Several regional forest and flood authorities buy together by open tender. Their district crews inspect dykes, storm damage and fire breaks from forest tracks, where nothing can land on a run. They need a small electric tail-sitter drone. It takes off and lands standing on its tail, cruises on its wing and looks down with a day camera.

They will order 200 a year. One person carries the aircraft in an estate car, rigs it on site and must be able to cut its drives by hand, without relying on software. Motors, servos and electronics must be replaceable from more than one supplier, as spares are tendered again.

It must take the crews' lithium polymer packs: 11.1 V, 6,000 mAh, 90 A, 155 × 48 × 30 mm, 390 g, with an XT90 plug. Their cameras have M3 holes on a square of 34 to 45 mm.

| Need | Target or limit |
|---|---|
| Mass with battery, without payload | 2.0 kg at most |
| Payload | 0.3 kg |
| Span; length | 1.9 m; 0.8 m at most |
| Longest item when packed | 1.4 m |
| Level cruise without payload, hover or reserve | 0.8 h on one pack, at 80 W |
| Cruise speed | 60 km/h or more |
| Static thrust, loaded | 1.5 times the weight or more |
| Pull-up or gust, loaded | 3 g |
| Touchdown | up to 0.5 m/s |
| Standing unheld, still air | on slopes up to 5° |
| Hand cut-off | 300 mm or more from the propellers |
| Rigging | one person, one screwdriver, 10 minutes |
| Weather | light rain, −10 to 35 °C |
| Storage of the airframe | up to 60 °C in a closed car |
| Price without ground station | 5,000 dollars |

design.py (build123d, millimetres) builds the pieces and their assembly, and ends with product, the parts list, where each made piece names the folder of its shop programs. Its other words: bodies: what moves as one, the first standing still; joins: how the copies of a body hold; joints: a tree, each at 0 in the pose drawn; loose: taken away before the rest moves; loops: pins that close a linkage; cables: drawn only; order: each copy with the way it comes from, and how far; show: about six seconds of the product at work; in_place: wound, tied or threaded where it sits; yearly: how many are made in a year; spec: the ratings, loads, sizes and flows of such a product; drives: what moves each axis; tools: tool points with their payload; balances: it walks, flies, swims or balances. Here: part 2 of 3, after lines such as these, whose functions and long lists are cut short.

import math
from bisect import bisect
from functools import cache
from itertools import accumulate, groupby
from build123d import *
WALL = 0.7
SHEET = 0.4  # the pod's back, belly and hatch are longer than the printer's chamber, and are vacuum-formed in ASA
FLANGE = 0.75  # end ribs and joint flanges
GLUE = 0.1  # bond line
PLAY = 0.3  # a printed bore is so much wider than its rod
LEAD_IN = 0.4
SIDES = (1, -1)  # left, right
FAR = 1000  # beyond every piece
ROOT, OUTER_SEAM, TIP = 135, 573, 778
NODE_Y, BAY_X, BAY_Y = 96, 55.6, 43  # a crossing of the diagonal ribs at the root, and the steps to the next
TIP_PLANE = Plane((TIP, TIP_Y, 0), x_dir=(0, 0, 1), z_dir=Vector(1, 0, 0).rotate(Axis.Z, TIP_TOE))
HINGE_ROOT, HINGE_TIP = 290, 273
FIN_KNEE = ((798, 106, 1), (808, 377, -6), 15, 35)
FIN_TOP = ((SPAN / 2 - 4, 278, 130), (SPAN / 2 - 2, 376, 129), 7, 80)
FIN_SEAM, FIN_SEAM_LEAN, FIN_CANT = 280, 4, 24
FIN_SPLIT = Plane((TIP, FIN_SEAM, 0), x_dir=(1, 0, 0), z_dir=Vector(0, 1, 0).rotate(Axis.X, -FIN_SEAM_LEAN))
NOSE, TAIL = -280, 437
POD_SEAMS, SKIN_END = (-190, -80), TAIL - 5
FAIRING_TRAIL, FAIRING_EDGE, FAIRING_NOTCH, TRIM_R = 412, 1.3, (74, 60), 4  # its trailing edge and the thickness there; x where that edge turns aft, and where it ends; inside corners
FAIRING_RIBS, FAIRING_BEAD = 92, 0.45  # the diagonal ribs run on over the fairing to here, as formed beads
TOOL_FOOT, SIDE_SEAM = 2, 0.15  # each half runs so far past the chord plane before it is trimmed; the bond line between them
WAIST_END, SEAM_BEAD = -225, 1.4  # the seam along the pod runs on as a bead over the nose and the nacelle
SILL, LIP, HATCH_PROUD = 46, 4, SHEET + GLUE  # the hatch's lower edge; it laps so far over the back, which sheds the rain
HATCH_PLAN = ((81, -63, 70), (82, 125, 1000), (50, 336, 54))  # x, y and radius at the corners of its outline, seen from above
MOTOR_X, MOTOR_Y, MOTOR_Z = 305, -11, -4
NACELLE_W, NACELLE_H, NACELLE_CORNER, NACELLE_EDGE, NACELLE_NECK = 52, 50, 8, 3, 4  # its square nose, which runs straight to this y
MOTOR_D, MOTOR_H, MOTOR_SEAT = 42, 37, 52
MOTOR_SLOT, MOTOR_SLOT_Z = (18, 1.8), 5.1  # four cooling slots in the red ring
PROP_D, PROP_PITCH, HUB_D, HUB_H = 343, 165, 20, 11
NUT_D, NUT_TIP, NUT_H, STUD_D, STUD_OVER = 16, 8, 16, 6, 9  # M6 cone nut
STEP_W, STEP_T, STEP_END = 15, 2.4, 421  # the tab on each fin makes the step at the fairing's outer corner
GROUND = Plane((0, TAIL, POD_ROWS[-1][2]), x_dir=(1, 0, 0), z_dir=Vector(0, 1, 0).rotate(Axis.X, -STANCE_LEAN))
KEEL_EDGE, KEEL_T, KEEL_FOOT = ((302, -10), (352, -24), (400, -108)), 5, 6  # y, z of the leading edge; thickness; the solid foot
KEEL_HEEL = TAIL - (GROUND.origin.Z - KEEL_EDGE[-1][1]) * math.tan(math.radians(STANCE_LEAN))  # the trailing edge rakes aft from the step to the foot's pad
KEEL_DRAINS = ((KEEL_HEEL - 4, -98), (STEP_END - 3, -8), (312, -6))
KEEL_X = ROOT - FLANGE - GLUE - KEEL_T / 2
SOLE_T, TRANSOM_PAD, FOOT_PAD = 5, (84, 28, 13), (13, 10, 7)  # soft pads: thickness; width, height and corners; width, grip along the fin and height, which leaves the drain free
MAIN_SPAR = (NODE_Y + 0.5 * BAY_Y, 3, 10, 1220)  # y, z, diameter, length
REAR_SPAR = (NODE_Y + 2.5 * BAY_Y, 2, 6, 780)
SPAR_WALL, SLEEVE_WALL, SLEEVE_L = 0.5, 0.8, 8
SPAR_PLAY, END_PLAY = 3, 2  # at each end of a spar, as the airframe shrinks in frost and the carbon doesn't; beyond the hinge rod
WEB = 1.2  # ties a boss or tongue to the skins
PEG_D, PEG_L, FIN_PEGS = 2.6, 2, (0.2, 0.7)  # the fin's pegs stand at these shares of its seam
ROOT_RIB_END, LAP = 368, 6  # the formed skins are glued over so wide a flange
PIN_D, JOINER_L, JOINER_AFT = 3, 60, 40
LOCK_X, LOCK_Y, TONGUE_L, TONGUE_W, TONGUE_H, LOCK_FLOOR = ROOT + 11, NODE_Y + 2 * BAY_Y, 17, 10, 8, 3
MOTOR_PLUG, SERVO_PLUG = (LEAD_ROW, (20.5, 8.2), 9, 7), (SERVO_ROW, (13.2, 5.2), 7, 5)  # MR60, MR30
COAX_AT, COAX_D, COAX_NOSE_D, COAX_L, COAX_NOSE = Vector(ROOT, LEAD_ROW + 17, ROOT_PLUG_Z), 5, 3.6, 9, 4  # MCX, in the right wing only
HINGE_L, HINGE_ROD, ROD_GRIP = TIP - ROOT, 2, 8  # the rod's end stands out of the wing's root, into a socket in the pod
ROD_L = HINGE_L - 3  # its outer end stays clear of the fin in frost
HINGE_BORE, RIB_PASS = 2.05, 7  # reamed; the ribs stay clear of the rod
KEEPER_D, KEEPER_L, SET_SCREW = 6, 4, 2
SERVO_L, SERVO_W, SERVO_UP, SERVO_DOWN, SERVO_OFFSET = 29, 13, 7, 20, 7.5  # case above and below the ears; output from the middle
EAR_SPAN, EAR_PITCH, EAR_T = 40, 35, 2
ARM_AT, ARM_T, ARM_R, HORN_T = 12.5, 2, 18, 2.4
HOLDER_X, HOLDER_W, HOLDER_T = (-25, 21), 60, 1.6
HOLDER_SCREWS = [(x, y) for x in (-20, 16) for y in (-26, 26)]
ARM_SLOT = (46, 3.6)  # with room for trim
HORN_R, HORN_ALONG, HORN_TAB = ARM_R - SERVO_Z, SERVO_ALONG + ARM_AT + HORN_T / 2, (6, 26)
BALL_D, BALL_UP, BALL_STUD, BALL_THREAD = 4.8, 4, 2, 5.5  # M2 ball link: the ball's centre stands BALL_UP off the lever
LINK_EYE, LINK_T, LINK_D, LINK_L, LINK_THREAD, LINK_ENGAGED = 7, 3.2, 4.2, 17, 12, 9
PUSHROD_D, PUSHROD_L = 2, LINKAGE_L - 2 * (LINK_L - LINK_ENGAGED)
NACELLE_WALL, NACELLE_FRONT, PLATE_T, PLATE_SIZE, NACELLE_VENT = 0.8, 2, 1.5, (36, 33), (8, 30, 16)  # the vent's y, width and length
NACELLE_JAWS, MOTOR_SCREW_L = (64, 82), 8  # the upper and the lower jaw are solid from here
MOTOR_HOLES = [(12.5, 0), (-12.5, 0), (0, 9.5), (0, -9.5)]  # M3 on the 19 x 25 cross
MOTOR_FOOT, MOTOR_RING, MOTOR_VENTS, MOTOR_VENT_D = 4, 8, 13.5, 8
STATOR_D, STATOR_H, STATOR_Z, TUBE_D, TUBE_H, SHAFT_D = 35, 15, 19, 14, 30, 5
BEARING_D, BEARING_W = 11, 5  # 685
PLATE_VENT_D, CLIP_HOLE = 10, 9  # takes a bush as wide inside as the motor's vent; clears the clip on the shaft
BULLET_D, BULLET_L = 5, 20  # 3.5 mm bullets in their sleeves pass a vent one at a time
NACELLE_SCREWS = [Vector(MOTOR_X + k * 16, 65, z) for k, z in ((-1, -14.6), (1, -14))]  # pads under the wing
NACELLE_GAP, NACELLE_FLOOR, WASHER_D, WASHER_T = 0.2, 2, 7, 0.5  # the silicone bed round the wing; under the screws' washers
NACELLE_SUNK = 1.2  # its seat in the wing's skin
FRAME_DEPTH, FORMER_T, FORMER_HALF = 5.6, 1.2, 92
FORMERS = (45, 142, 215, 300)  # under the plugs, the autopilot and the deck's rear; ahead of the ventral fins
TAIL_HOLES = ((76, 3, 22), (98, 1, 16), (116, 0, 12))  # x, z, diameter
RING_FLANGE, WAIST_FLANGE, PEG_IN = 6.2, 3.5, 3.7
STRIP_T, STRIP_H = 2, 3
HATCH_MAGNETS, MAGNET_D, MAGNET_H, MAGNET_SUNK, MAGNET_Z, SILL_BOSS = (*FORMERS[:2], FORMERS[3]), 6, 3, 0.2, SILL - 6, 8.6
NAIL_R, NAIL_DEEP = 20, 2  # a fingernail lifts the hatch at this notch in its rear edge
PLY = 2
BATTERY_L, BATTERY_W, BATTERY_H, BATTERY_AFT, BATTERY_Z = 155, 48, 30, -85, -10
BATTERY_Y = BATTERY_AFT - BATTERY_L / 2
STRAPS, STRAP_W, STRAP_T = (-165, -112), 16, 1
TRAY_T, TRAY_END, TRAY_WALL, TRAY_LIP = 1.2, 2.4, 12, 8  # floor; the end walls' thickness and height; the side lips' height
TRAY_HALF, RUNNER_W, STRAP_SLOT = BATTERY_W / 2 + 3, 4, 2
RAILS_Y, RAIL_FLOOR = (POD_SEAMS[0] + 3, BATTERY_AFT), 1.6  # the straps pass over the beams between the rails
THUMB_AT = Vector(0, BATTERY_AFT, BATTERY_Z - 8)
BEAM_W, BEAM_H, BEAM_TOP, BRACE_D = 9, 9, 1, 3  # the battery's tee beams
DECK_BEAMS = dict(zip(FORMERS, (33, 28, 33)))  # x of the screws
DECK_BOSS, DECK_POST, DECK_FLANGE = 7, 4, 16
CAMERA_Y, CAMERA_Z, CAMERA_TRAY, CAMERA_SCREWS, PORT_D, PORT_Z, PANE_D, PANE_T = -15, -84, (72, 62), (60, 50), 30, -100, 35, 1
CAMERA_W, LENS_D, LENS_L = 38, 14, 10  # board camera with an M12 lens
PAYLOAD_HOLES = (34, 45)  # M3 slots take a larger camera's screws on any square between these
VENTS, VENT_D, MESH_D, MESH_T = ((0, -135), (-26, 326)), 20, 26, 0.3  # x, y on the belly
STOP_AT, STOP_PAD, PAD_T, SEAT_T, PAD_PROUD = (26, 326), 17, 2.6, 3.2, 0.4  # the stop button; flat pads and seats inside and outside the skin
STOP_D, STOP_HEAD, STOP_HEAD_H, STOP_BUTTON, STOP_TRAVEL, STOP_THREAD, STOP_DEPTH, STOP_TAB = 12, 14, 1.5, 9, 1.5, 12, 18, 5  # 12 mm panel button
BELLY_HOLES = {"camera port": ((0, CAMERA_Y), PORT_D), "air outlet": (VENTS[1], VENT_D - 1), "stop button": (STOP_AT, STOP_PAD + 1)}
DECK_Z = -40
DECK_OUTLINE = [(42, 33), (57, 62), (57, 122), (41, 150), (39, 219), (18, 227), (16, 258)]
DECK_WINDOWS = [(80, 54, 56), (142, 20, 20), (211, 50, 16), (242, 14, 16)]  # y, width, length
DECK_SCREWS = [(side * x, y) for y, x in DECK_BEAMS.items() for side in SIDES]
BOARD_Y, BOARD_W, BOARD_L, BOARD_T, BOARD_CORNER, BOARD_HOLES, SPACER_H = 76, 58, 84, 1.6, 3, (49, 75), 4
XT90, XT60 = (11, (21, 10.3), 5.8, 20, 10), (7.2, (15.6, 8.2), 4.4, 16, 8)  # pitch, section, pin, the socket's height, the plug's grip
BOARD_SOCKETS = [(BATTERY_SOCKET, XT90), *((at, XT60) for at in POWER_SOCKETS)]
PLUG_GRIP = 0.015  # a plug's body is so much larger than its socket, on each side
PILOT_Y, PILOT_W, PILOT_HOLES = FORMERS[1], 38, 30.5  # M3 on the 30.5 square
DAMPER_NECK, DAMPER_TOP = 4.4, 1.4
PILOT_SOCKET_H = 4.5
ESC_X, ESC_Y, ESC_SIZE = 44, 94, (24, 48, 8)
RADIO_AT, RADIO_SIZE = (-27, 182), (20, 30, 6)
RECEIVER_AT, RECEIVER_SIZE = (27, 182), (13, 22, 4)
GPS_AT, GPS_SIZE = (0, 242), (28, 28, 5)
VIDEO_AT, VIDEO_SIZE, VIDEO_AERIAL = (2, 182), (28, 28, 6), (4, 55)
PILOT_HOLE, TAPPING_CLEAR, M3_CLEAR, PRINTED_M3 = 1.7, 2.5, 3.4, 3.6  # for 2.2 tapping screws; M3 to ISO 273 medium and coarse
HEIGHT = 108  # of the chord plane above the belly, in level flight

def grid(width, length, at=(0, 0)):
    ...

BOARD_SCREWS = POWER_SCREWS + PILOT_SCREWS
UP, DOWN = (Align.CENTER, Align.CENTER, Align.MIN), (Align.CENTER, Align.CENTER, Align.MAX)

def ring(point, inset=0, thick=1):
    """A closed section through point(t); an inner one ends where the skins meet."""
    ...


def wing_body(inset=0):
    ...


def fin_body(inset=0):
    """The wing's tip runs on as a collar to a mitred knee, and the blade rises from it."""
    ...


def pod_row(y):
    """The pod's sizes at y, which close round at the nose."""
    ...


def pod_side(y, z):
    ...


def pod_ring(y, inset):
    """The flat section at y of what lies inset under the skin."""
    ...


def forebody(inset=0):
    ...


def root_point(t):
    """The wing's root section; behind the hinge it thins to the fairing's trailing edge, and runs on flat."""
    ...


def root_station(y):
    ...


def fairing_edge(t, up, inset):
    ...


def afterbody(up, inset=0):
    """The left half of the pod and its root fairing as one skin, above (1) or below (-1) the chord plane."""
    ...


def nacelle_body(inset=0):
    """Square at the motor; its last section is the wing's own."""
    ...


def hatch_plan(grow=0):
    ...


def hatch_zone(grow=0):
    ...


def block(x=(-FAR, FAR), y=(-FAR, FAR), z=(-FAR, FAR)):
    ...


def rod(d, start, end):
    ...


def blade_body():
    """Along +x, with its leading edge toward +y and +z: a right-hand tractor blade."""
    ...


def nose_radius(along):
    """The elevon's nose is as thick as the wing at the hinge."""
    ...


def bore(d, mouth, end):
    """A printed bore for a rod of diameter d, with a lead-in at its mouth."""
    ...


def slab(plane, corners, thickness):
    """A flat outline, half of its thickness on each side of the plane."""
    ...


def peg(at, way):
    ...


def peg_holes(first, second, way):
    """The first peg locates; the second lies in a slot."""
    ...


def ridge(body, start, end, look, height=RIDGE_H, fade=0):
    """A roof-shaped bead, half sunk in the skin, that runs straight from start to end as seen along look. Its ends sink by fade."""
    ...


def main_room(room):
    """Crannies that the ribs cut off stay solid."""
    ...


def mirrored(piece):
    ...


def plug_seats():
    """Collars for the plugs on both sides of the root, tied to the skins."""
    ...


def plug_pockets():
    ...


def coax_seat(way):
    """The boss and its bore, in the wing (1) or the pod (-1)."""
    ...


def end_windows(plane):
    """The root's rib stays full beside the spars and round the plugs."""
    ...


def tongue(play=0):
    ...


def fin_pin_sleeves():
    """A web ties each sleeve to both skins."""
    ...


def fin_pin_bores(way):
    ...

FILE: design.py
def fin_seam_point(share):
    """In the middle of the fin's thickness, that share of the way up its seam."""
    lead, trail = (Vector(FIN_KNEE[k]) * (1 - share) + Vector(FIN_TOP[k]) * share for k in (0, 1))
    before, behind = (FIN_SPLIT.to_local_coords(p).Z for p in (lead, trail))
    return lead + (trail - lead) * (before / (before - behind))


@cache
def whole_fin():
    with BuildPart() as room:
        add(fin_body(WALL))
        add([TIP_PLANE * block(z=(-FAR, FLANGE)), block(z=(FIN_TOP[1][2] - 2, FAR))], mode=Mode.SUBTRACT)
        add([FIN_SPLIT * block(z=(-FLANGE, FLANGE)), *fin_pin_sleeves()], mode=Mode.SUBTRACT)
    with BuildPart() as fin:
        add(fin_body())
        add(room.part, mode=Mode.SUBTRACT)
        add([*fin_pin_bores(1), *end_windows(TIP_PLANE), FIN_SPLIT * rod(8, (3, 1, -3), (3, 1, 3))], mode=Mode.SUBTRACT)
    return fin.part


def upright(fin):
    """The fins are built without their cant, as they pack flat in the printer's chamber."""
    with BuildPart() as turned:
        add(fin, rotation=(0, -FIN_CANT, 0))
    return turned.part


@cache
def make_left_fin_front():
    with BuildPart() as fin:
        add(whole_fin())
        add(FIN_SPLIT * block(z=(0, FAR)), mode=Mode.SUBTRACT)
        add(peg_holes(*map(fin_seam_point, FIN_PEGS), -FIN_SPLIT.z_dir), mode=Mode.SUBTRACT)
    return upright(fin.part)


@cache
def make_left_fin_rear():
    with BuildPart() as fin:
        add(whole_fin())
        add(FIN_SPLIT * block(z=(-FAR, 0)), mode=Mode.SUBTRACT)
        add([peg(fin_seam_point(s), -FIN_SPLIT.z_dir) for s in FIN_PEGS])
    return upright(fin.part)


@cache
def make_right_fin_front():
    return mirrored(make_left_fin_front())


@cache
def make_right_fin_rear():
    return mirrored(make_left_fin_rear())


# ---------------------------------------------------------------- nacelles
@cache
def make_left_nacelle():
    """It is pushed into its sunk seat in the wing, on a bed of silicone which a blade parts again, and two screws pin it from below.
    The motor's screws clamp its front wall between the motor's foot and the plate."""
    vent_y, *vent = NACELLE_VENT
    pads = [Plane(p, x_dir=(0, 1, 0), z_dir=(0, 0, -1)) for p in NACELLE_SCREWS]
    sides = [MOTOR_X + side * (NACELLE_W / 2 - 0.4) for side in SIDES]
    with BuildPart() as room:
        add(nacelle_body(NACELLE_WALL))
        add([block(y=(-FAR, MOTOR_Y + NACELLE_FRONT)), block(y=(NACELLE_JAWS[0], FAR), z=(0, FAR)), block(y=(NACELLE_JAWS[1], FAR))], mode=Mode.SUBTRACT)  # front wall and jaws
        with BuildSketch(Plane((MOTOR_X, MOTOR_Y - 1, MOTOR_Z), x_dir=(1, 0, 0), z_dir=(0, 1, 0))):  # for the shaft's clip, the screws, and the leads and air
            Circle(CLIP_HOLE / 2)
            with Locations(*MOTOR_HOLES):
                Circle(PRINTED_M3 / 2)
            with PolarLocations(MOTOR_VENTS, 4, 45):
                Circle(MOTOR_VENT_D / 2)
        extrude(amount=NACELLE_FRONT + 2)
        with BuildSketch(Plane((MOTOR_X, vent_y, MOTOR_Z))):
            RectangleRounded(*vent, 5)  # lets the air out
        extrude(amount=-30)
        with BuildSketch(*pads):  # screw bosses with ribs both ways
            Circle(WASHER_D / 2 + 1.7)
            Rectangle(WEB, 36)
            Rectangle(26, WEB)
        extrude(amount=12, mode=Mode.SUBTRACT)
    with BuildPart() as nacelle:
        add(nacelle_body())
        add([rod(SEAM_BEAD, (x, MOTOR_Y + NACELLE_EDGE + 0.5, 0), (x, -1, 0)) for x in sides])
        add(room.part, mode=Mode.SUBTRACT)
        add(wing_body(NACELLE_SUNK - NACELLE_GAP), mode=Mode.SUBTRACT)
        for d, depth in ((PRINTED_M3, 0), (WASHER_D + 2 * PLAY, NACELLE_FLOOR)):
            with BuildSketch(*(pad.offset(depth) for pad in pads)):
                Circle(d / 2)
            extrude(amount=12, mode=Mode.SUBTRACT)
    return nacelle.part


@cache
def make_right_nacelle():
    return mirrored(make_left_nacelle())


# ---------------------------------------------------------------- pod
def both_sides(shapes):
    return [*shapes, *(s.mirror(Plane.YZ) for s in shapes)]


def magnet_spots(stations=HATCH_MAGNETS):
    inside = hatch_zone(-LIP - SILL_BOSS / 2 - 1)
    return [inside.find_intersection_points(Axis((side * ROOT, y, MAGNET_Z), (-side, 0, 0)))[0][0] for y in stations for side in SIDES]


def belly_plane(x, y):
    """Touches the belly, with z outward."""

    def point(x, y):
        half, _, belly, mid, _ = pod_row(y)
        return Vector(x, y, mid + (belly - mid) * math.sqrt(1 - (x / half) ** 2))

    across = point(x + 1, y) - point(x - 1, y)
    return Plane(point(x, y), x_dir=across, z_dir=(point(x, y + 1) - point(x, y - 1)).cross(across))


def through_belly(at, d, inside, outside):
    return belly_plane(*at) * rod(d, (0, 0, -inside), (0, 0, outside))


def battery_rails():
    """Two braced tee beams carry the grooved rails of the battery's tray"""
    floor, edge = BATTERY_Z - TRAY_T, TRAY_HALF + RUNNER_W + PLAY
    top, (front, rear) = floor - RAIL_FLOOR, RAILS_Y
    with BuildPart() as rail:
        add(block((TRAY_HALF - 1.5, edge + 1), RAILS_Y, (top, BATTERY_Z + PLAY + 1)))
        add([block((0, edge), z=(floor, BATTERY_Z + PLAY)), block((0, TRAY_HALF + 0.8), z=(floor, FAR))], mode=Mode.SUBTRACT)
        add(slab(Plane.YZ.offset(edge), [(rear - 15, BATTERY_Z), (rear + 1, BATTERY_Z), (rear + 1, BATTERY_Z + 2), (rear - 12, BATTERY_Z + 2)], 12), mode=Mode.SUBTRACT)  # lead-in
        add(rod(BRACE_D, (edge - 1, (front + rear) / 2, top - 0.7), (pod_side(rear, top) + 2, rear - BEAM_W / 2 - 2, top - 2.9)))
    with BuildPart() as rails:
        for y in (front + BEAM_W / 2, rear - BEAM_W / 2):
            add([block(y=(y - WEB / 2, y + WEB / 2), z=(top - BEAM_H, top)), block(y=(y - BEAM_W / 2, y + BEAM_W / 2), z=(top - BEAM_TOP, top))])
        add(both_sides([rail.part]))
        add(block((-4.5, 4.5), (rear - BEAM_W, rear), (THUMB_AT.Z - 4.5, top)))
    return rails.part


def ring_pegs(y):
    """At the belly and at the crown."""
    _, back, belly, _, _ = pod_row(y)
    return [Vector(0, y, belly + PEG_IN), Vector(0, y, back - PEG_IN)]


def ring_holes(y):
    """The lower peg locates; the upper one lies in a slot that is open inward."""
    low, high = ring_pegs(y)
    reach, r = Vector(0, WEB, 0), (PEG_D + PLAY) / 2
    return [rod(2 * r, low - reach, low + reach), block((-r, r), (y - WEB, y + WEB), (high.Z - FRAME_DEPTH, high.Z + r + 2 * PLAY))]


def ring_opening(y, depth=FRAME_DEPTH):
    return Solid.extrude(Pos(Y=-LAP) * Face(pod_ring(y, depth)), (0, 2 * LAP, 0))


@cache
def whole_forebody():
    """Nose and pod front as one shell, with the flanges of its seams and the battery's rails."""
    first, last = POD_SEAMS
    waist = block(y=POD_SEAMS, z=(-FLANGE, FLANGE)).cut(forebody(WAIST_FLANGE))
    spine = block((-FLANGE / 2, FLANGE / 2), (first + LAP, last), (0, FAR)).cut(forebody(WAIST_FLANGE))  # stiffens the crown
    with BuildPart() as room:
        add(forebody(FLANGE))
        add([block(y=(y - FLANGE, y + FLANGE)).cut(ring_opening(y, RING_FLANGE)) for y in POD_SEAMS], mode=Mode.SUBTRACT)
        add([waist, spine, battery_rails(), through_belly(VENTS[0], MESH_D + 1, PAD_T, 2)], mode=Mode.SUBTRACT)
    with BuildPart() as shell:
        add(forebody())
        add(both_sides([ridge(forebody(), Vector(ROOT, WAIST_END), Vector(ROOT, first - 1), (-1, 0, 0))]))
        add([main_room(room), block(y=(last, FAR))], mode=Mode.SUBTRACT)
    return shell.part


@cache
def make_nose():
    with BuildPart() as nose:
        add(whole_forebody())
        add([block(y=(POD_SEAMS[0], FAR)), *ring_holes(POD_SEAMS[0])], mode=Mode.SUBTRACT)
    return nose.part


def pod_front(up):
    """The half above (1) or below (-1) the side seam, with a peg on each ring flange."""
    with BuildPart() as half:
        add(whole_forebody())
        add(block(y=POD_SEAMS, z=sorted((0, up * FAR))), mode=Mode.INTERSECT)
        add([peg(ring_pegs(y)[up > 0], (0, way, 0)) for y, way in zip(POD_SEAMS, (-1, 1))])
    return half.part


@cache
def make_upper_pod_front():
    return pod_front(1)


@cache
def make_lower_pod_front():
    with BuildPart() as half:
        add(pod_front(-1))
        add(through_belly(VENTS[0], VENT_D, PAD_T + 1, 3), mode=Mode.SUBTRACT)  # the cooling air's way in, behind a water-repellent mesh
        add(rod(4, THUMB_AT, THUMB_AT - Vector(0, 6, 0)), mode=Mode.SUBTRACT)  # M3 heat-set insert
    return half.part


@cache
def make_pod_ring():
    """Joins the pod front's flange to the back and belly, which are glued over its hoop"""
    y, seat = POD_SEAMS[1], SHEET + 2 * GLUE
    with BuildPart() as hoop:
        loft([Face(pod_ring(at, seat)) for at in (y, y + LAP)])
        loft([Face(pod_ring(at, seat + FLANGE)) for at in (y + FLANGE, y + LAP)], mode=Mode.SUBTRACT)
        add([ring_opening(y, RING_FLANGE), *ring_holes(y)], mode=Mode.SUBTRACT)
    return hoop.part


@cache
def fairing_beads():
    """The ribs' zigzag over the left fairing."""
    zigzag = [Vector(FAIRING_RIBS if k % 2 else ROOT - 4, NODE_Y + k * BAY_Y, 100) for k in range(-2, 6)]
    return [ridge(afterbody(1), a + (b - a) * 0.05, b + (a - b) * 0.05, (0, 0, -1), FAIRING_BEAD, FAIRING_BEAD + GLUE) for a, b in zip(zigzag, zigzag[1:])]


def back_body(inset=0):
    """The left half of the back, with its beads."""
    with BuildPart() as body:
        add(afterbody(1, inset))
        add([Pos(Z=-inset) * bead for bead in fairing_beads()])
    return body.part


def skin_offcut(up):
    """In plan, what is routed off behind the left fairing of the back (1) or belly (-1). The belly also makes way for the ventral fin."""
    (turn, end), clear = FAIRING_NOTCH, 2 * TRIM_R
    slot_x, slot_y = ROOT - FLANGE - KEEL_T - PLAY, KEEL_EDGE[0][0] - TRIM_R
    edge = [(ROOT + clear, FAIRING_TRAIL)] if up > 0 else [(slot_x, FAIRING_TRAIL), (slot_x, slot_y), (ROOT + clear, slot_y)]
    beyond = end - (turn - end) * clear / (SKIN_END - FAIRING_TRAIL)
    with BuildSketch() as offcut:
        Polygon((beyond, SKIN_END + clear), (turn, FAIRING_TRAIL), *edge, (ROOT + clear, SKIN_END + clear), align=None)
        fillet([v for v in offcut.vertices() if (v.X, v.Y) in ((turn, FAIRING_TRAIL), (slot_x, slot_y))], TRIM_R)
    return offcut.face()


def skin_trim(up):
    """All that is cut off the formed back (1) or belly (-1); their straight edges leave a bond line."""
    edges = [block(y=(-FAR, POD_SEAMS[1] + GLUE)), block(y=(SKIN_END, FAR)), block(x=(ROOT - GLUE, FAR)), block(z=sorted((up * SIDE_SEAM / 2, -up * FAR)))]
    return Solid.extrude(Pos(Z=-SILL) * skin_offcut(up), (0, 0, 2 * SILL)).fuse(*edges)


@cache
def make_pod_back():
    """The pod's upper skin, from the ring seam to the tail's hump, with both root fairings."""
    with BuildPart() as back:
        add(back_body())
        add([skin_trim(1), hatch_zone(-LIP)], mode=Mode.SUBTRACT)
        add(back_body(SHEET), mode=Mode.SUBTRACT)
        mirror(about=Plane.YZ)
    return back.part


def camera_port():
    """The camera looks down through the belly"""
    return rod(PORT_D, (0, CAMERA_Y, CAMERA_Z), (0, CAMERA_Y, PORT_Z - 20))


@cache
def make_pod_belly():
    with BuildPart() as belly:
        add(afterbody(-1))
        add(skin_trim(-1), mode=Mode.SUBTRACT)
        add(afterbody(-1, SHEET), mode=Mode.SUBTRACT)
        mirror(about=Plane.YZ)
        add([rod(d, (*at, 0), (*at, -HEIGHT - 1)) for at, d in BELLY_HOLES.values()], mode=Mode.SUBTRACT)
    return belly.part


def hatch_outline():
    with BuildSketch() as outline:
        add(hatch_plan(-PLAY))
        with Locations((0, HATCH_PLAN[-1][1] + NAIL_R - NAIL_DEEP)):
            Circle(NAIL_R, mode=Mode.SUBTRACT)
    return outline.face()


@cache
def make_hatch():
    """It nests on the back's rim, which locates it all round."""
    with BuildPart() as hatch:
        add(afterbody(1, -HATCH_PROUD))
        extrude(Pos(Z=SILL / 2) * hatch_outline(), amount=HEIGHT, dir=(0, 0, 1), mode=Mode.INTERSECT)
        add(afterbody(1, -GLUE), mode=Mode.SUBTRACT)
        mirror(about=Plane.YZ)
    return hatch.part


# ---------------------------------------------------------------- the pod's frame, glued into its skins
def lining(ups, half, y, inset=SHEET + GLUE):
    """The room inside the back (1) and belly (-1), so far to each side and between these stations."""
    with BuildPart() as room:
        add([afterbody(up, inset) & block((-1, half), y, sorted((0, up * FAR))) for up in ups])
        mirror(about=Plane.YZ)
    return room.part


def magnet_bosses(y, way):
    """A pair of bosses and their pockets, above (1) or below (-1) where the magnets meet."""
    depth = MAGNET_H + MAGNET_SUNK
    return [[rod(d, p, p + Vector(0, 0, way * deep)) for p in magnet_spots([y])] for d, deep in ((SILL_BOSS, depth + 1), (MAGNET_D + PLAY, depth))]


def former(y, half=FORMER_HALF):
    """A frame from sill to sill, with the deck's beam and the hatch's magnets where it has them."""
    faces = (y - FORMER_T / 2, y + FORMER_T / 2)
    screws = [(x, y, DECK_Z) for x, at in DECK_SCREWS if at == y]
    with BuildPart() as opening:
        add(ring_opening(y))
        if screws:
            posts = [block((x - DECK_POST / 2, x + DECK_POST / 2), z=(-FAR, z)) for x, _, z in screws]
            add([block(z=(DECK_Z - DECK_BOSS, DECK_Z)), *posts], mode=Mode.SUBTRACT)
        if y in HATCH_MAGNETS:
            x, foot = magnet_spots([y])[0].X, MAGNET_Z - 2 * MAGNET_H
            add(both_sides([slab(Plane.XZ.offset(-y), [(x, FAR), (x, foot), (x + 30, foot - 30), (x + 30, FAR)], 3 * LAP)]), mode=Mode.SUBTRACT)
    with BuildPart() as beside:  # it stays wide under the bay's rim, as a foot for the glue
        add(block(z=(-FAR, MAGNET_Z)))
        add(hatch_zone(-LIP))
        add(block(y=faces), mode=Mode.SUBTRACT)
    with BuildPart() as frame:
        add(lining(SIDES, half, (y - LAP / 2, y + LAP / 2)))
        add([opening.part, hatch_zone(-LIP) & block(z=(MAGNET_Z, FAR)), beside.part], mode=Mode.SUBTRACT)
        if screws:
            with Locations(*screws):
                Cylinder(2.8, DECK_BOSS, align=DOWN)
                Hole(PILOT_HOLE / 2, DECK_BOSS - 0.8)
        if y in HATCH_MAGNETS:
            bosses, pockets = magnet_bosses(y, -1)
            add(bosses)
            add(pockets, mode=Mode.SUBTRACT)
    return frame.part


@cache
def make_front_former():
    return former(FORMERS[0])


@cache
def make_middle_former():
    return former(FORMERS[1])

@cache
def make_rear_former():
    """Its beam is a tee. Nose up, the flange carries the deck to the belly, where its ends are glued."""
    y, half = FORMERS[2], FORMER_HALF - 12
    with BuildPart() as frame:
        add(lining([-1], half, (y - DECK_FLANGE / 2, y + DECK_FLANGE / 2)))
        add(block(z=(DECK_Z - BEAM_TOP, DECK_Z)), mode=Mode.INTERSECT)
        with Locations(*[(side * DECK_BEAMS[y], y, DECK_Z) for side in SIDES]):
            Hole(PILOT_HOLE / 2)
        add(former(y, half))
    return frame.part


@cache
def make_tail_former():
    """It reaches from root rib to root rib, and holds the ventral fins upright."""
    y = FORMERS[3]
    with BuildPart() as frame:
        add(former(y, ROOT - LAP - GLUE))
        add(both_sides([rod(d, (x, y - 2, z), (x, y + 2, z)) for x, z, d in TAIL_HOLES]), mode=Mode.SUBTRACT)
    return frame.part


def hatch_bow(y):
    """Keeps the hatch's arch, with a magnet in each foot."""
    x, (bosses, pockets) = magnet_spots([y])[0].X, magnet_bosses(y, 1)
    with BuildPart() as bow:
        add(lining([1], x + MAGNET_D / 2 + 0.6, (y - FORMER_T / 2, y + FORMER_T / 2), inset=0))
        add([ring_opening(y) & block((2 - x, x - 2)), block(z=(-FAR, MAGNET_Z))], mode=Mode.SUBTRACT)
        add(bosses)
        add(pockets, mode=Mode.SUBTRACT)
    return bow.part


@cache
def make_front_bow():
    return hatch_bow(HATCH_MAGNETS[0])


@cache
def make_middle_bow():
    return hatch_bow(HATCH_MAGNETS[1])


@cache
def make_rear_bow():
    return hatch_bow(HATCH_MAGNETS[2])


def root_outline(inset):
    last = root_station(ROOT_RIB_END)
    normal = lambda t: Vector(1, 0, 0).cross(root_point(t + 1e-4) - root_point(t - 1e-4)).normalized()
    return Face(ring(lambda t: root_point(t * last) - normal(t * last) * inset))


@cache
def make_left_root_rib():
    """A channel between back and belly, with the spars' sleeves, the wing lock's tongue, the plugs' seats and the hinge rod's socket.
    Its web is full, as it carries the pod and the ventral fin to the spars; the fin butts against its rear post."""
    seat, spars = SHEET + GLUE, [(Vector(ROOT, y, z), d) for y, z, d, _ in (MAIN_SPAR, REAR_SPAR)]
    sleeve, socket, hinge = Vector(SLEEVE_L, 0), Vector(ROD_GRIP + END_PLAY, 0), Vector(ROOT, HINGE_ROOT, 0)
    butt = KEEL_EDGE[0][0] - GLUE
    with BuildPart() as room:
        extrude(Pos(X=-FLANGE) * root_outline(seat + FLANGE), amount=LAP, dir=(-1, 0, 0))
        add([block((0, ROOT - FLANGE), (butt, FAR), (-FAR, 0)), block(y=(ROOT_RIB_END - 1, FAR))])
        add([block(y=(LOCK_Y - WEB, LOCK_Y + WEB)), *plug_seats()], mode=Mode.SUBTRACT)
        add(block(y=(FORMERS[3] - WEB, butt)), mode=Mode.SUBTRACT)
    with BuildPart() as lock:
        add(tongue())
        chamfer(lock.edges().group_by(Axis.X)[-1], 1)
        with Locations((LOCK_X, LOCK_Y)):
            Hole(2.5)  # M4 heat-set insert
    with BuildPart() as rib:
        extrude(root_outline(seat), amount=LAP, dir=(-1, 0, 0))
        add(room.part, mode=Mode.SUBTRACT)
        add([lock.part, rod(HINGE_ROD + 3, hinge, hinge - socket - Vector(1, 0)), *(rod(d + PLAY + 2 * WEB, p, p - sleeve) for p, d in spars)])
        add([bore(d, mouth, p - sleeve / 2) for p, d in spars for mouth in (p, p - sleeve)], mode=Mode.SUBTRACT)
        add([bore(HINGE_ROD + 2 * PLAY, hinge, hinge - socket), *plug_pockets()], mode=Mode.SUBTRACT)
    return rib.part


@cache
def make_right_root_rib():
    boss, coax = (s.mirror(Plane.YZ) for s in coax_seat(-1))
    with BuildPart() as rib:
        add(mirrored(make_left_root_rib()))
        add(boss)
        add(coax, mode=Mode.SUBTRACT)
    return rib.part


@cache
def make_seam_strip():
    """Backs the seam between the pod's ring and the root rib. Turned over, it fits the other side."""
    outer, inner = (fairing_edge(0, 1, SHEET + inset) for inset in (GLUE, GLUE + STRIP_T))
    plan = Face(Wire([outer, Edge.make_line(outer @ 1, inner @ 1), inner, Edge.make_line(inner @ 0, outer @ 0)]))
    with BuildPart() as strip:
        extrude(plan, amount=STRIP_H / 2, both=True)
        add(block((0, ROOT - 3 * LAP), (POD_SEAMS[1] + LAP + PLAY, FAR)), mode=Mode.INTERSECT)
    return strip.part


@cache
def make_transom():
    """Closes the tail's hump. Its face lies parallel to the ground, on a soft pad, when the aircraft stands nose up."""
    front = SKIN_END - LAP
    with BuildPart() as pocket:
        loft([Face(pod_ring(y, SHEET + 1.6)) for y in (front - 1, TAIL)])
        add(GROUND * block(z=(-WEB, FAR)), mode=Mode.SUBTRACT)
    with BuildPart() as transom:
        add(lining(SIDES, pod_row(front)[0], (front, TAIL + 0.5)))
        add([pocket.part, GROUND * block(z=(0, FAR))], mode=Mode.SUBTRACT)
    return transom.part


@cache
def make_left_ventral_fin():
    """A hollow blade, whose root is glued into the root rib's channel."""
    (front, _), _, (_, foot) = KEEL_EDGE
    x, lap = KEEL_X, ROOT_RIB_END - 1 + PLAY
    under = lambda y, wall: (y, root_point(root_station(y)).Z - wall - SHEET - 2 * GLUE)
    top = [(STEP_END, 0), (FAIRING_TRAIL - 2 * LAP, 0), under(lap + 2 * LAP, GLUE), under(lap, GLUE), under(lap, FLANGE + GLUE), under(front, FLANGE + GLUE)]
    with BuildPart() as room:
        with BuildSketch(Plane.YZ.offset(x)):
            Polygon(*KEEL_EDGE, (KEEL_HEEL, foot), (STEP_END, -1), (front, -1), align=None)
            offset(amount=-1.4, kind=Kind.INTERSECTION)
        extrude(amount=KEEL_T / 2 - FLANGE, both=True)
        add(block(z=(-FAR, foot + KEEL_FOOT)), mode=Mode.SUBTRACT)
    with BuildPart() as fin:
        with BuildSketch(Plane.YZ.offset(x)) as outline:
            Polygon(*KEEL_EDGE, (KEEL_HEEL, foot), *top, align=None)
            fillet(outline.vertices().group_by(Axis.Y)[0], 3)
        extrude(amount=KEEL_T / 2, both=True)
        fillet([edge for edge in fin.edges() if edge.center().Z < KEEL_EDGE[1][1] - 1 and abs(edge.center().X - x) > 1], 1.2)
        add(block((ROOT - STEP_W, x + KEEL_T / 2), (FAIRING_TRAIL + PLAY, STEP_END), (-STEP_T / 2, STEP_T / 2)))
        add([room.part, *(rod(5, (x - KEEL_T, y, z), (x, y, z)) for y, z in KEEL_DRAINS)], mode=Mode.SUBTRACT)  # the holes let powder and water out
    return fin.part


@cache
def make_right_ventral_fin():
    return mirrored(make_left_ventral_fin())


@cache
def make_camera_cradle():
    """Four posts for the tray, tied to the pane's seat."""
    posts = [(x, y, CAMERA_Z) for x, y in grid(*CAMERA_SCREWS, (0, CAMERA_Y))]
    with BuildPart() as cradle:
        with BuildSketch(Plane((0, CAMERA_Y, CAMERA_Z - LAP))):
            for way in SIDES:
                Rectangle(math.hypot(*CAMERA_SCREWS), 2, rotation=way * math.degrees(math.atan2(*CAMERA_SCREWS[::-1])))
        extrude(amount=-20)
        with Locations((0, CAMERA_Y, PORT_Z + PANE_T)):
            Cylinder(PANE_D / 2 + PLAY + SLEEVE_WALL, 15, align=DOWN)
        with Locations(*posts):
            Cylinder(4, 25, align=DOWN)
            Hole(2, 6)  # M3 heat-set inserts
        add([camera_port(), rod(PANE_D + 2 * PLAY, (0, CAMERA_Y, PORT_Z), (0, CAMERA_Y, CAMERA_Z))], mode=Mode.SUBTRACT)
        add(lining([-1], CAMERA_TRAY[0] / 2, (CAMERA_Y - CAMERA_TRAY[1] / 2, CAMERA_Y + CAMERA_TRAY[1] / 2)), mode=Mode.INTERSECT)
    return cradle.part


def belly_seat(at, d):
    """A flat face inside the curved belly."""
    return through_belly(at, d, SEAT_T, 2) & lining([-1], FORMER_HALF, (at[1] - d, at[1] + d))


@cache
def make_vent_seat():
    with BuildPart() as seat:
        add(belly_seat(VENTS[1], MESH_D + 1))
        add(through_belly(VENTS[1], VENT_D, SEAT_T + 1, 3), mode=Mode.SUBTRACT)
    return seat.part


@cache
def make_switch_seat():
    with BuildPart() as seat:
        add(belly_seat(STOP_AT, STOP_PAD + LAP))
        add(through_belly(STOP_AT, STOP_PAD, PAD_T, PAD_PROUD))
        add(through_belly(STOP_AT, STOP_D + PLAY, SEAT_T + 1, 3), mode=Mode.SUBTRACT)
    return seat.part


# ---------------------------------------------------------------- small made pieces
def make_motor_plate():
    """Lies behind the nacelle's front wall, and spreads the clamp of the motor's four screws over it."""
    with BuildPart() as plate:
        with BuildSketch():
            RectangleRounded(*PLATE_SIZE, NACELLE_CORNER - 1)
        extrude(amount=PLATE_T)
        Hole(CLIP_HOLE / 2)
        with Locations(*MOTOR_HOLES):
            Hole(M3_CLEAR / 2)
        with PolarLocations(MOTOR_VENTS, 4, 45):
            Hole(PLATE_VENT_D / 2)
    return plate.part


def make_servo_holder():
    """The pocket's lid, with two posts for the servo's ears. Turned round, it fits the other wing."""
    with BuildPart() as holder:
        with BuildSketch():
            with Locations((sum(HOLDER_X) / 2, 0)):
                RectangleRounded(HOLDER_X[1] - HOLDER_X[0], HOLDER_W, 2)
            with Locations((ARM_AT + ARM_T / 2, 0)):
                SlotOverall(*ARM_SLOT, rotation=90, mode=Mode.SUBTRACT)
        extrude(amount=-HOLDER_T)
        with Locations(*HOLDER_SCREWS):
            Hole(TAPPING_CLEAR / 2)
        with Locations(*[(-3, side * EAR_PITCH / 2) for side in SIDES]):
            Box(6, EAR_PITCH - SERVO_L - 2 * PLAY, SERVO_W / 2 + 3.1, align=UP)
        with Locations(*[(-13, side * (SERVO_L / 2 + PLAY + 0.9)) for side in SIDES]):
            Box(18, 1.8, 3, align=UP)  # ribs that brace the posts
        with Locations(*[Plane((0, side * EAR_PITCH / 2, SERVO_W / 2), z_dir=(1, 0, 0)) for side in SIDES]):
            Hole(PILOT_HOLE / 2)
    return holder.part


def make_horn():
    """Its origin lies on the hinge, with x aft."""
    skin = -nose_radius(HORN_ALONG)
    with BuildPart() as horn:
        with BuildSketch(Plane.XZ.offset(-HORN_T / 2)) as outline:
            Polygon((HORN_TAB[0], 0), (HORN_TAB[0], skin - 1), (-9, -HORN_R - 3.5), (2, -HORN_R - 3.5), (HORN_TAB[1], skin), (HORN_TAB[1], 0), align=None)
            fillet(outline.vertices().group_by(Axis.Y)[0], 3)
            fillet(outline.vertices().group_by(Axis.Y)[-1], 2)
            with Locations((0, -HORN_R)):
                Circle(HINGE_BORE / 2, mode=Mode.SUBTRACT)
        extrude(amount=HORN_T)
    return horn.part


def make_pushrod():
    """With an M2 thread at each end, on which the ball links set the neutral point. Both threads are right-hand and tight in the plastic, so the length stays set."""
    return tube(PUSHROD_D, PUSHROD_L)


@cache
def make_battery_tray():
    """The pack is strapped between its end walls outside the aircraft; it slides into the rails and one thumb screw holds it."""
    front, rear, floor = BATTERY_AFT - BATTERY_L - 1, BATTERY_AFT, BATTERY_Z - TRAY_T
    edge = [(TRAY_HALF, front - TRAY_END), (TRAY_HALF, RAILS_Y[0]), (TRAY_HALF + RUNNER_W, RAILS_Y[0] + 12), (TRAY_HALF + RUNNER_W, rear + TRAY_END)]
    lip = [(front, floor), (rear, floor), (rear, BATTERY_Z + TRAY_WALL), (rear - TRAY_WALL, BATTERY_Z + TRAY_LIP), (front + TRAY_WALL, BATTERY_Z + TRAY_LIP), (front, BATTERY_Z + TRAY_WALL)]
    with BuildPart() as tray:
        with BuildSketch(Plane.XY.offset(floor)):
            Polygon(*edge, *[(-x, y) for x, y in edge[::-1]], align=None)
            with Locations(*[(side * (BATTERY_W + STRAP_SLOT) / 2, y) for side in SIDES for y in STRAPS]):
                Rectangle(STRAP_SLOT, STRAP_W + 1, mode=Mode.SUBTRACT)
            with Locations(*[(0, BATTERY_Y + k * 50) for k in (-1, 0, 1)]):
                RectangleRounded(38, 44, 8, mode=Mode.SUBTRACT)
        extrude(amount=TRAY_T)
        add([block((-TRAY_HALF, TRAY_HALF), y, (floor, BATTERY_Z + TRAY_WALL)) for y in ((front - TRAY_END, front), (rear, rear + TRAY_END))])
        add([slab(Plane.YZ.offset(side * (TRAY_HALF - 0.5)), lip, 1) for side in SIDES])
        with BuildSketch(Plane(THUMB_AT, x_dir=(1, 0, 0), z_dir=(0, 1, 0))):
            RectangleRounded(26, 18, 4)
            Circle(M3_CLEAR / 2, mode=Mode.SUBTRACT)
        extrude(amount=TRAY_END)
    return tray.part


def make_camera_tray():
    with BuildPart() as tray:
        with BuildSketch():
            RectangleRounded(*CAMERA_TRAY, 6)
            near, far = (square / math.sqrt(2) for square in PAYLOAD_HOLES)
            with PolarLocations((near + far) / 2, 4, 45):
                SlotCenterToCenter(far - near, M3_CLEAR, mode=Mode.SUBTRACT)
        extrude(amount=PLY)
        Hole(PANE_D / 2)
        with Locations(*grid(*CAMERA_SCREWS)):
            Hole(M3_CLEAR / 2)
    return tray.part


def make_camera_pane():
    with BuildPart() as pane:
        Cylinder(PANE_D / 2, PANE_T, align=UP)
    return pane.part


@cache
def make_deck():
    with BuildPart() as deck:
        with BuildSketch() as outline:
            Polygon(*DECK_OUTLINE, *[(-x, y) for x, y in DECK_OUTLINE[::-1]], align=None)
            fillet(outline.vertices(), 5)
            for y, width, length in DECK_WINDOWS:
                with Locations((0, y)):
                    RectangleRounded(width, length, 6, mode=Mode.SUBTRACT)
            with Locations(*[(side * ESC_X, ESC_Y - 2) for side in SIDES]):
                SlotOverall(36, 12, rotation=90, mode=Mode.SUBTRACT)  # air under the speed controllers
        extrude(amount=PLY)
        with Locations(*BOARD_SCREWS):
            Hole(M3_CLEAR / 2)
        with Locations(*DECK_SCREWS):
            Hole(TAPPING_CLEAR / 2)
    return deck.part


def make_power_board():
    with BuildPart() as board:
        with BuildSketch():
            RectangleRounded(BOARD_W, BOARD_L, BOARD_CORNER)
        extrude(amount=BOARD_T)
        with Locations(*grid(*BOARD_HOLES)):
            Hole(1.6)
        for (x, y, turn), (pitch, _, pin, _, _) in BOARD_SOCKETS:
            with Locations(Location((x, y, 0), turn)):
                with GridLocations(pitch, 0, 2, 1):
                    Hole(pin / 2 + 0.05)
    return board.part


# ---------------------------------------------------------------- bought pieces
def tube(d, length, wall=None):
    with BuildPart() as stock:
        Cylinder(d / 2, length)
        chamfer(stock.edges().filter_by(GeomType.CIRCLE), 0.3)
        if wall:
            Hole(d / 2 - wall)
    return stock.part


def make_main_spar():
    return tube(*MAIN_SPAR[2:], SPAR_WALL)


def make_rear_spar():
    return tube(*REAR_SPAR[2:], SPAR_WALL)


def make_hinge_rod():
    return tube(HINGE_ROD, ROD_L)


def make_elevon_joiner():
    return tube(PIN_D, JOINER_L)


def make_fin_pin():
    return tube(PIN_D, 2 * SLEEVE_L)


@cache
def make_motor_base():
    with BuildPart() as base:
        with BuildSketch(Plane.XZ):
            r, seat = MOTOR_D / 2, BEARING_D / 2
            Polygon((seat, 0), (r - 1.5, 0), (r - 1.5, 2), (r, 3), (r, MOTOR_RING), (r - 1.5, MOTOR_RING), (r - 1.5, MOTOR_FOOT), (TUBE_D / 2, MOTOR_FOOT), (TUBE_D / 2, TUBE_H), (seat, TUBE_H), (seat, TUBE_H - BEARING_W), (seat - 1, TUBE_H - BEARING_W), (seat - 1, BEARING_W), (seat, BEARING_W), align=None)
        revolve(axis=Axis.Z)
        with Locations(*MOTOR_HOLES):
            Hole(1.5)
        with PolarLocations(MOTOR_VENTS, 4, 45):
            Hole(MOTOR_VENT_D / 2)
        with Locations((0, 0, MOTOR_SLOT_Z)):
            with PolarLocations(MOTOR_D / 2, 4, 45):
                Box(8, *MOTOR_SLOT, mode=Mode.SUBTRACT)
    return base.part


@cache
def make_motor_stator():
    """Twelve wound teeth"""
    with BuildPart() as stator:
        with Locations((0, 0, STATOR_Z)):
            Cylinder(STATOR_D / 2, STATOR_H)
            with PolarLocations(STATOR_D / 2 - 3, 12, 15):
                Box(9, 1, STATOR_H, mode=Mode.SUBTRACT)
            with PolarLocations(STATOR_D / 2 - 4.5, 12):
                Box(6, 4, STATOR_H + 6)
        Hole(TUBE_D / 2)
    return stator.part


def make_motor_bearing():
    with BuildPart() as bearing:
        Cylinder(BEARING_D / 2, BEARING_W, align=UP)
        Hole(SHAFT_D / 2 + 0.02)
        with BuildSketch(Plane.XY, Plane.XY.offset(BEARING_W - 0.3)):  # the shields lie low
            Circle(BEARING_D / 2 - 0.8)
            Circle(SHAFT_D / 2 + 0.8, mode=Mode.SUBTRACT)
        extrude(amount=0.3, mode=Mode.SUBTRACT)
    return bearing.part


@cache
def make_motor_bell():
    """With its fourteen magnets, shaft, clip and the propeller's adapter."""
    r, low, top = MOTOR_D / 2, MOTOR_RING + 0.5, MOTOR_SEAT + HUB_H + STUD_OVER
    with BuildPart() as bell:
        with BuildSketch(Plane.XZ):
            shaft = [(0, -1.5), (3.3, -1.5), (3.3, -0.05), (SHAFT_D / 2, -0.05), (SHAFT_D / 2, TUBE_H + 0.05), (3.3, TUBE_H + 0.05), (3.3, MOTOR_H - 4)]
            can = [(r - 7, MOTOR_H - 3), (r - 1.5, MOTOR_H - 6), (r - 1.5, low), (r, low), (r, MOTOR_H - 5), (r - 3.5, MOTOR_H), (r - 5.5, MOTOR_H), (8, MOTOR_H - 1.5)]
            adapter = [(8, MOTOR_H + 3), (5, MOTOR_H + 4), (5, MOTOR_SEAT - 4), (7.5, MOTOR_SEAT - 3), (7.5, MOTOR_SEAT), (STUD_D / 2, MOTOR_SEAT), (STUD_D / 2, top - 0.6), (STUD_D / 2 - 0.6, top), (0, top)]
            Polygon(*shaft, *can, *adapter, align=None)
        revolve(axis=Axis.Z)
        with Locations((0, 0, MOTOR_H)):
            with PolarLocations(11.8, 6):
                Hole(3.2, 6)
        with Locations((0, 0, STATOR_Z)):
            with PolarLocations(STATOR_D / 2 + 1.4, 14):
                Box(2.2, 6, STATOR_H)
    return bell.part


def make_reverse_motor_bell():
    """The left motor's. Its adapter has a left-hand M6 thread"""
    return mirrored(make_motor_bell())


@cache
def make_propeller():
    with BuildPart() as propeller:
        Cylinder(HUB_D / 2, HUB_H, rotation=(0, 0, 90))
        with PolarLocations(0, 2):
            add(blade_body())
        Hole(STUD_D / 2 + 0.05)
    return propeller.part


def make_reverse_propeller():
    return mirrored(make_propeller())


def make_cone_nut():
    with BuildPart() as nut:
        with BuildSketch(Plane.XZ) as outline:
            Polygon((0, 0), (NUT_D / 2, 0), (NUT_D / 2, 2.5), (NUT_TIP / 2, NUT_H), (0, NUT_H), align=None)
            fillet(outline.vertices().group_by(Axis.Y)[-1].sort_by(Axis.X)[-1], 3.5)
        revolve(axis=Axis.Z)
        Cylinder(STUD_D / 2, STUD_OVER + 1.5, align=UP, mode=Mode.SUBTRACT)
        with Locations(Plane((0, 0, NUT_H - 3.5), z_dir=(1, 0, 0))):
            Hole(1)  # for a tommy bar
    return nut.part


def make_reverse_cone_nut():
    """Its thread is left-handed, so that the reverse propeller's drag tightens it"""
    return mirrored(make_cone_nut())


def make_servo_case():
    """The ears' underside lies on z = 0 and the output on the z axis."""
    with BuildPart() as case:
        with BuildSketch(Plane((-SERVO_OFFSET, 0, -SERVO_DOWN))):
            RectangleRounded(SERVO_L, SERVO_W, 1)
        extrude(amount=SERVO_DOWN + SERVO_UP)
        with BuildSketch(Plane((-SERVO_OFFSET, 0, 0))):
            RectangleRounded(EAR_SPAN, SERVO_W - 1, 1)
            with GridLocations(EAR_PITCH, 0, 2, 1):
                Circle(TAPPING_CLEAR / 2, mode=Mode.SUBTRACT)
        extrude(amount=EAR_T)
        with BuildSketch(Plane.XY.offset(SERVO_UP)):  # gear cover
            Circle(6)
            with Locations((-7, 0)):
                Circle(3.5)
        extrude(amount=3)
        with Locations((0, 0, SERVO_UP + 3)):
            Hole(2.55, 5)
    return case.part


def make_servo_arm():
    """With the splined output shaft and its screw."""
    with BuildPart() as arm:
        with BuildSketch(Plane.XY.offset(ARM_AT)):
            Circle(4)
            Polygon((0, -3.4), (ARM_R, -2.4), (ARM_R, 2.4), (0, 3.4), align=None)
            with Locations((ARM_R, 0)):
                Circle(2.6)
            with Locations((ARM_R, 0), (ARM_R - 4, 0), (ARM_R - 8, 0)):
                Circle(HINGE_BORE / 2, mode=Mode.SUBTRACT)
        extrude(amount=ARM_T)
        for d, z0, z1 in ((5, SERVO_UP - 1.9, ARM_AT), (8, SERVO_UP + 3.2, ARM_AT), (4, ARM_AT, ARM_AT + ARM_T + 1.2)):
            add(rod(d, (0, 0, z0), (0, 0, z1)))
    return arm.part


def sleeve(d, inside, length):
    with BuildPart() as bush:
        Cylinder(d / 2, length, align=DOWN)
        Hole(inside / 2)
    return bush.part


def make_keeper():
    """A collar on the hinge rod, with its set screw along +x."""
    with BuildPart() as keeper:
        Cylinder(KEEPER_D / 2, KEEPER_L, rotation=(0, 0, 90))
        chamfer(keeper.edges().filter_by(GeomType.CIRCLE), 0.3)
        Hole(HINGE_BORE / 2)
        add(rod(SET_SCREW, (0, 0, 0), (KEEPER_D, 0, 0)), mode=Mode.SUBTRACT)
    return keeper.part


def make_keeper_screw():
    with BuildPart() as screw:
        Cylinder(SET_SCREW / 2, SET_SCREW, align=DOWN)
        chamfer(screw.edges().sort_by(Axis.Z)[0], 0.25)
        with BuildSketch():
            RegularPolygon(0.45, 6, major_radius=False)
        extrude(amount=-0.8, mode=Mode.SUBTRACT)
    return screw.part


def make_ball_stud():
    """Its collar bears on z = 0."""
    with BuildPart() as stud:
        with BuildSketch():
            RegularPolygon(2, 6, major_radius=False)
        extrude(amount=1.2)
        Cylinder(1.2, BALL_UP, align=UP)
        Cylinder(BALL_STUD / 2, BALL_THREAD, align=DOWN)
        with Locations((0, 0, BALL_UP)):
            Sphere(BALL_D / 2)
    return stud.part


def make_ball_link():
    """Round its ball, with the shank along +x."""
    with BuildPart() as link:
        with Locations((0, 0, BALL_UP)):
            Cylinder(LINK_EYE / 2, LINK_T)
            add(rod(LINK_D, (LINK_EYE / 2 - 0.8, 0, 0), (LINK_L, 0, 0)))
            Sphere(BALL_D / 2 + 0.01, mode=Mode.SUBTRACT)
            add(rod(PUSHROD_D, (LINK_L - LINK_THREAD, 0, 0), (LINK_L, 0, 0)), mode=Mode.SUBTRACT)
    return link.part


def make_stud_nut():
    with BuildPart() as nut:
        with BuildSketch():
            RegularPolygon(2, 6, major_radius=False)
        extrude(amount=1.6)
        Cylinder(1.8, 2.2, align=UP)
        Hole(BALL_STUD / 2)
    return nut.part


def make_damper():
    """A silicone grommet in each of the autopilot's holes; the board's underside lies on z = 0."""
    with BuildPart() as damper:
        Cylinder(3, SPACER_H, align=DOWN)
        Cylinder(DAMPER_NECK / 2, BOARD_T, align=UP)
        with Locations((0, 0, BOARD_T)):
            Cylinder(3, DAMPER_TOP, align=UP)
        Hole(1.55)
    return damper.part


def make_lead_bush():
    with BuildPart() as bush:
        Cylinder((PLATE_VENT_D - GLUE) / 2, PLATE_T - GLUE, align=DOWN)
        Cylinder(PLATE_VENT_D / 2 + 1, 1, align=UP)
        Hole(MOTOR_VENT_D / 2)
    return bush.part


def make_vent_mesh():
    with BuildPart() as mesh:
        Cylinder(MESH_D / 2, MESH_T, align=DOWN)
    return mesh.part


def make_transom_pad():
    """Softens the landing on the transom's flat face."""
    with BuildPart() as pad:
        with BuildSketch(GROUND):
            with Locations((0, TRANSOM_PAD[1] / 2 + 0.5)):
                RectangleRounded(*TRANSOM_PAD)
        extrude(amount=SOLE_T)
    return pad.part


def make_foot_pad():
    """A channel glued over a ventral fin's heel. It meets the ground together with the transom's pad."""
    (width, grip, high), foot = FOOT_PAD, KEEL_EDGE[-1][1]
    with BuildPart() as pad:
        add(block((-width / 2, width / 2), (KEEL_HEEL - grip, TAIL), (foot, foot + high)))
        add([block((-KEEL_T / 2 - GLUE, KEEL_T / 2 + GLUE), (-FAR, KEEL_HEEL)), GROUND * block(z=(SOLE_T, FAR))], mode=Mode.SUBTRACT)
    return pad.part


def make_thumb_screw():
    with BuildPart() as screw:
        Cylinder(3, 5, align=UP)
        with Locations((0, 0, 5)):
            Cylinder(6, 2.5, align=UP)
        Cylinder(1.5, 6, align=DOWN)
        chamfer(screw.edges().sort_by(Axis.Z)[0], 0.3)
    return screw.part


def make_spacer():
    return sleeve(6, 3.2, SPACER_H)


def make_wing_insert():
    return sleeve(5, 4, 6)


def make_m3_insert():
    return sleeve(4, 3, 4)


def make_magnet():
    with BuildPart() as magnet:
        Cylinder(MAGNET_D / 2, MAGNET_H, align=UP)
        chamfer(magnet.edges().filter_by(GeomType.CIRCLE), 0.15)
    return magnet.part


def pan_screw(d, length, head_d, head_h, point=0):
    tip = [(0.1 * d, -length), (d / 2, point - length)] if point else [(0.38 * d, -length), (d / 2, 0.12 * d - length)]
    with BuildPart() as screw:
        with BuildSketch(Plane.XZ):
            Polygon((0, -length), *tip, (d / 2, 0), (head_d / 2, 0), (head_d / 2, head_h / 2), (0.3 * head_d, head_h), (0, head_h), align=None)
        revolve(axis=Axis.Z)
        with Locations(*[Location((0, 0, head_h), turn) for turn in (0, 90)]):
            Box(head_d / 2, d / 5, head_h, mode=Mode.SUBTRACT)
    return screw.part


@cache
def make_short_screw():
    return pan_screw(2.2, 6.5, 4.2, 1.8, 1.8)


@cache
def make_motor_screw():
    with BuildPart() as screw:
        Cylinder(2.75, 3, align=UP)
        Cylinder(1.5, MOTOR_SCREW_L, align=DOWN)
        chamfer(screw.edges().sort_by(Axis.Z)[0], 0.3)
        with BuildSketch(Plane.XY.offset(3)):
            RegularPolygon(1.25, 6, major_radius=False)
        extrude(amount=-1.3, mode=Mode.SUBTRACT)
    return screw.part


@cache
def make_m3_screw():
    return pan_screw(3, 6, 5.6, 2.4)


def make_nacelle_screw():
    with BuildPart() as screw:
        with Locations((0, 0, WASHER_T)):
            add(make_m3_screw())
        Cylinder(WASHER_D / 2, WASHER_T, align=UP)
    return screw.part


@cache
def make_board_screw():
    return pan_screw(3, 12, 5.6, 2.4)


def make_wing_bolt():
    return pan_screw(4, 10, 8, 3.1)


def make_board_nut():
    with BuildPart() as nut:
        with BuildSketch():
            RegularPolygon(2.75, 6, major_radius=False)
        extrude(amount=2.4)
        Hole(1.5)
    return nut.part


def module(size, corner):
    with BuildPart() as case:
        Box(*size, align=UP)
        fillet(case.edges().filter_by(Axis.Y), corner)
    return case.part


def make_battery():
    return module((BATTERY_W, BATTERY_L, BATTERY_H), 3)


def make_strap():
    with BuildPart() as strap:
        with BuildSketch(Plane.XZ.offset(-STRAP_W / 2)):
            RectangleRounded(BATTERY_W + 2 * STRAP_T, BATTERY_H + TRAY_T + 2 * STRAP_T, STRAP_T)
            Rectangle(BATTERY_W, BATTERY_H + TRAY_T, mode=Mode.SUBTRACT)
        extrude(amount=STRAP_W)
    return strap.part


def make_speed_controller():
    width, length, height = ESC_SIZE
    with BuildPart() as controller:
        add(module(ESC_SIZE, 1.5))
        with Locations((0, 0, height)):
            with GridLocations(3.6, 0, 5, 1):
                Box(1.2, length - 16, 2, align=UP)  # heat sink
    return controller.part


def keyed_plug(size, body, nose):
    """It meets its socket on z = 0."""
    with BuildPart() as plug:
        extrude(plug_outline(size), amount=body)
        extrude(plug_outline(size, 0.8 - PLUG_GRIP), amount=-nose)
        chamfer(plug.edges().group_by(Axis.Z)[0], LEAD_IN)
    return plug.part


def keyed_socket(size, body, nose):
    with BuildPart() as socket:
        extrude(plug_outline(size), amount=-body - nose)
        extrude(plug_outline(size, 0.8), amount=-nose - 0.5, mode=Mode.SUBTRACT)
    return socket.part


def make_motor_plug():
    return keyed_plug(*MOTOR_PLUG[1:])


def make_motor_socket():
    return keyed_socket(*MOTOR_PLUG[1:])


def make_servo_plug():
    return keyed_plug(*SERVO_PLUG[1:])


def make_servo_socket():
    return keyed_socket(*SERVO_PLUG[1:])


def make_aerial_plug():
    with BuildPart() as plug:
        Cylinder(COAX_D / 2, COAX_L, align=UP)
        Cylinder(COAX_NOSE_D / 2 + PLUG_GRIP, COAX_NOSE, align=DOWN)
        chamfer(plug.edges().sort_by(Axis.Z)[0], LEAD_IN)
    return plug.part


def make_aerial_socket():
    with BuildPart() as socket:
        Cylinder(COAX_D / 2, COAX_L, align=DOWN)
        Hole(COAX_NOSE_D / 2, COAX_NOSE + 0.5)
    return socket.part


def make_bullet_pair():
    """Plugged together, in their sleeves"""
    return tube(BULLET_D, BULLET_L, 1.3)


@cache
def make_autopilot():
    with BuildPart() as pilot:
        with BuildSketch():
            RectangleRounded(PILOT_W, PILOT_W, 3)
        extrude(amount=BOARD_T)
        with Locations(*grid(PILOT_HOLES, PILOT_HOLES)):
            Hole(DAMPER_NECK / 2)
        with Locations((0, 0, BOARD_T)):
            Box(12, 12, 1.4, align=UP)  # processor
            with Locations((9.5, 3), (-9.5, -3)):
                Box(3, 3, 1, align=UP)  # inertial sensor, barometer
            with PolarLocations(PILOT_W / 2 - 3, 4):
                with GridLocations(0, 11, 1, 2):
                    Box(4.2, 9.5, PILOT_SOCKET_H, align=UP)  # keyed sockets with their plugs
    return pilot.part


def make_satellite_receiver():
    with BuildPart() as receiver:
        add(module(GPS_SIZE, 1))
        with BuildSketch(Plane.XY.offset(GPS_SIZE[2])):
            RectangleRounded(18, 18, 2)  # patch aerial
        extrude(amount=3)
    return receiver.part


def make_camera():
    with BuildPart() as camera:
        with BuildSketch():
            RectangleRounded(CAMERA_W, CAMERA_W, 2)
        extrude(amount=BOARD_T)
        Box(LENS_D + 3, LENS_D + 3, 4, align=DOWN)  # lens holder
        Cylinder(LENS_D / 2, LENS_L, align=DOWN)
        chamfer(camera.edges().sort_by(Axis.Z)[0], 1)
        with Locations((0, CAMERA_W / 2 - 4, BOARD_T)):
            Box(9.5, 4.2, PILOT_SOCKET_H, align=UP)  # keyed socket with its plug
    return camera.part


def make_telemetry_radio():
    return module(RADIO_SIZE, 1)

def make_control_receiver():
    return module(RECEIVER_SIZE, 1)


def make_video_transmitter():
    with BuildPart() as transmitter:
        add(module(VIDEO_SIZE, 1))
        with Locations((-8, 8, VIDEO_SIZE[2])):
            Cylinder(VIDEO_AERIAL[0] / 2, VIDEO_AERIAL[1], align=UP)
    return transmitter.part


def make_safety_switch():
    with BuildPart() as switch:
        Cylinder(STOP_HEAD / 2, STOP_HEAD_H, align=UP)
        chamfer(switch.edges().sort_by(Axis.Z)[-1], 0.8)
        Cylinder(STOP_D / 2, STOP_THREAD, align=DOWN)
        Cylinder(STOP_D / 2 - 1, STOP_DEPTH, align=DOWN)
        with GridLocations(STOP_TAB, 0, 2, 1):
            Box(0.5, 2.2, STOP_DEPTH + STOP_TAB, align=DOWN)
        with Locations((0, 0, -1.1 - STOP_TRAVEL)):
            Cylinder(STOP_BUTTON / 2 + 0.1, 9, align=UP, mode=Mode.SUBTRACT)
    return switch.part


def make_safety_button():
    with BuildPart() as button:
        with Locations((0, 0, -1)):
            Cylinder(STOP_BUTTON / 2, STOP_HEAD_H + 1.3, align=UP)
        fillet(button.edges().sort_by(Axis.Z)[-1], 0.25)
    return button.part


def make_switch_nut():
    with BuildPart() as nut:
        with BuildSketch():
            RegularPolygon(STOP_HEAD / 2, 6, major_radius=False)
        extrude(amount=-3)
        Hole(STOP_D / 2)
    return nut.part


def plug_outline(size, inset=0):
    """Two cut corners key the XT and MR plugs."""
    with BuildSketch() as outline:
        Rectangle(size[0] - 2 * inset, size[1] - 2 * inset)
        chamfer(outline.vertices().group_by(Axis.X)[0], 0.3 * size[1] - 0.6 * inset)
    return outline.sketch


def board_socket(pitch, size, pin, height, grip):
    with BuildPart() as socket:
        with Locations((0, 0, height)):
            add(keyed_socket(size, height - grip + 1, grip - 1))
        with GridLocations(pitch, 0, 2, 1):
            Cylinder(pin / 2, 3.5, align=DOWN)
    return socket.part


def make_power_socket():
    return board_socket(*XT60)


def make_battery_socket():
    return board_socket(*XT90)


def make_power_plug():
    _, size, _, _, grip = XT60
    return keyed_plug(size, grip, grip - 1)


def make_battery_plug():
    _, size, _, _, grip = XT90
    return keyed_plug(size, grip, grip - 1)
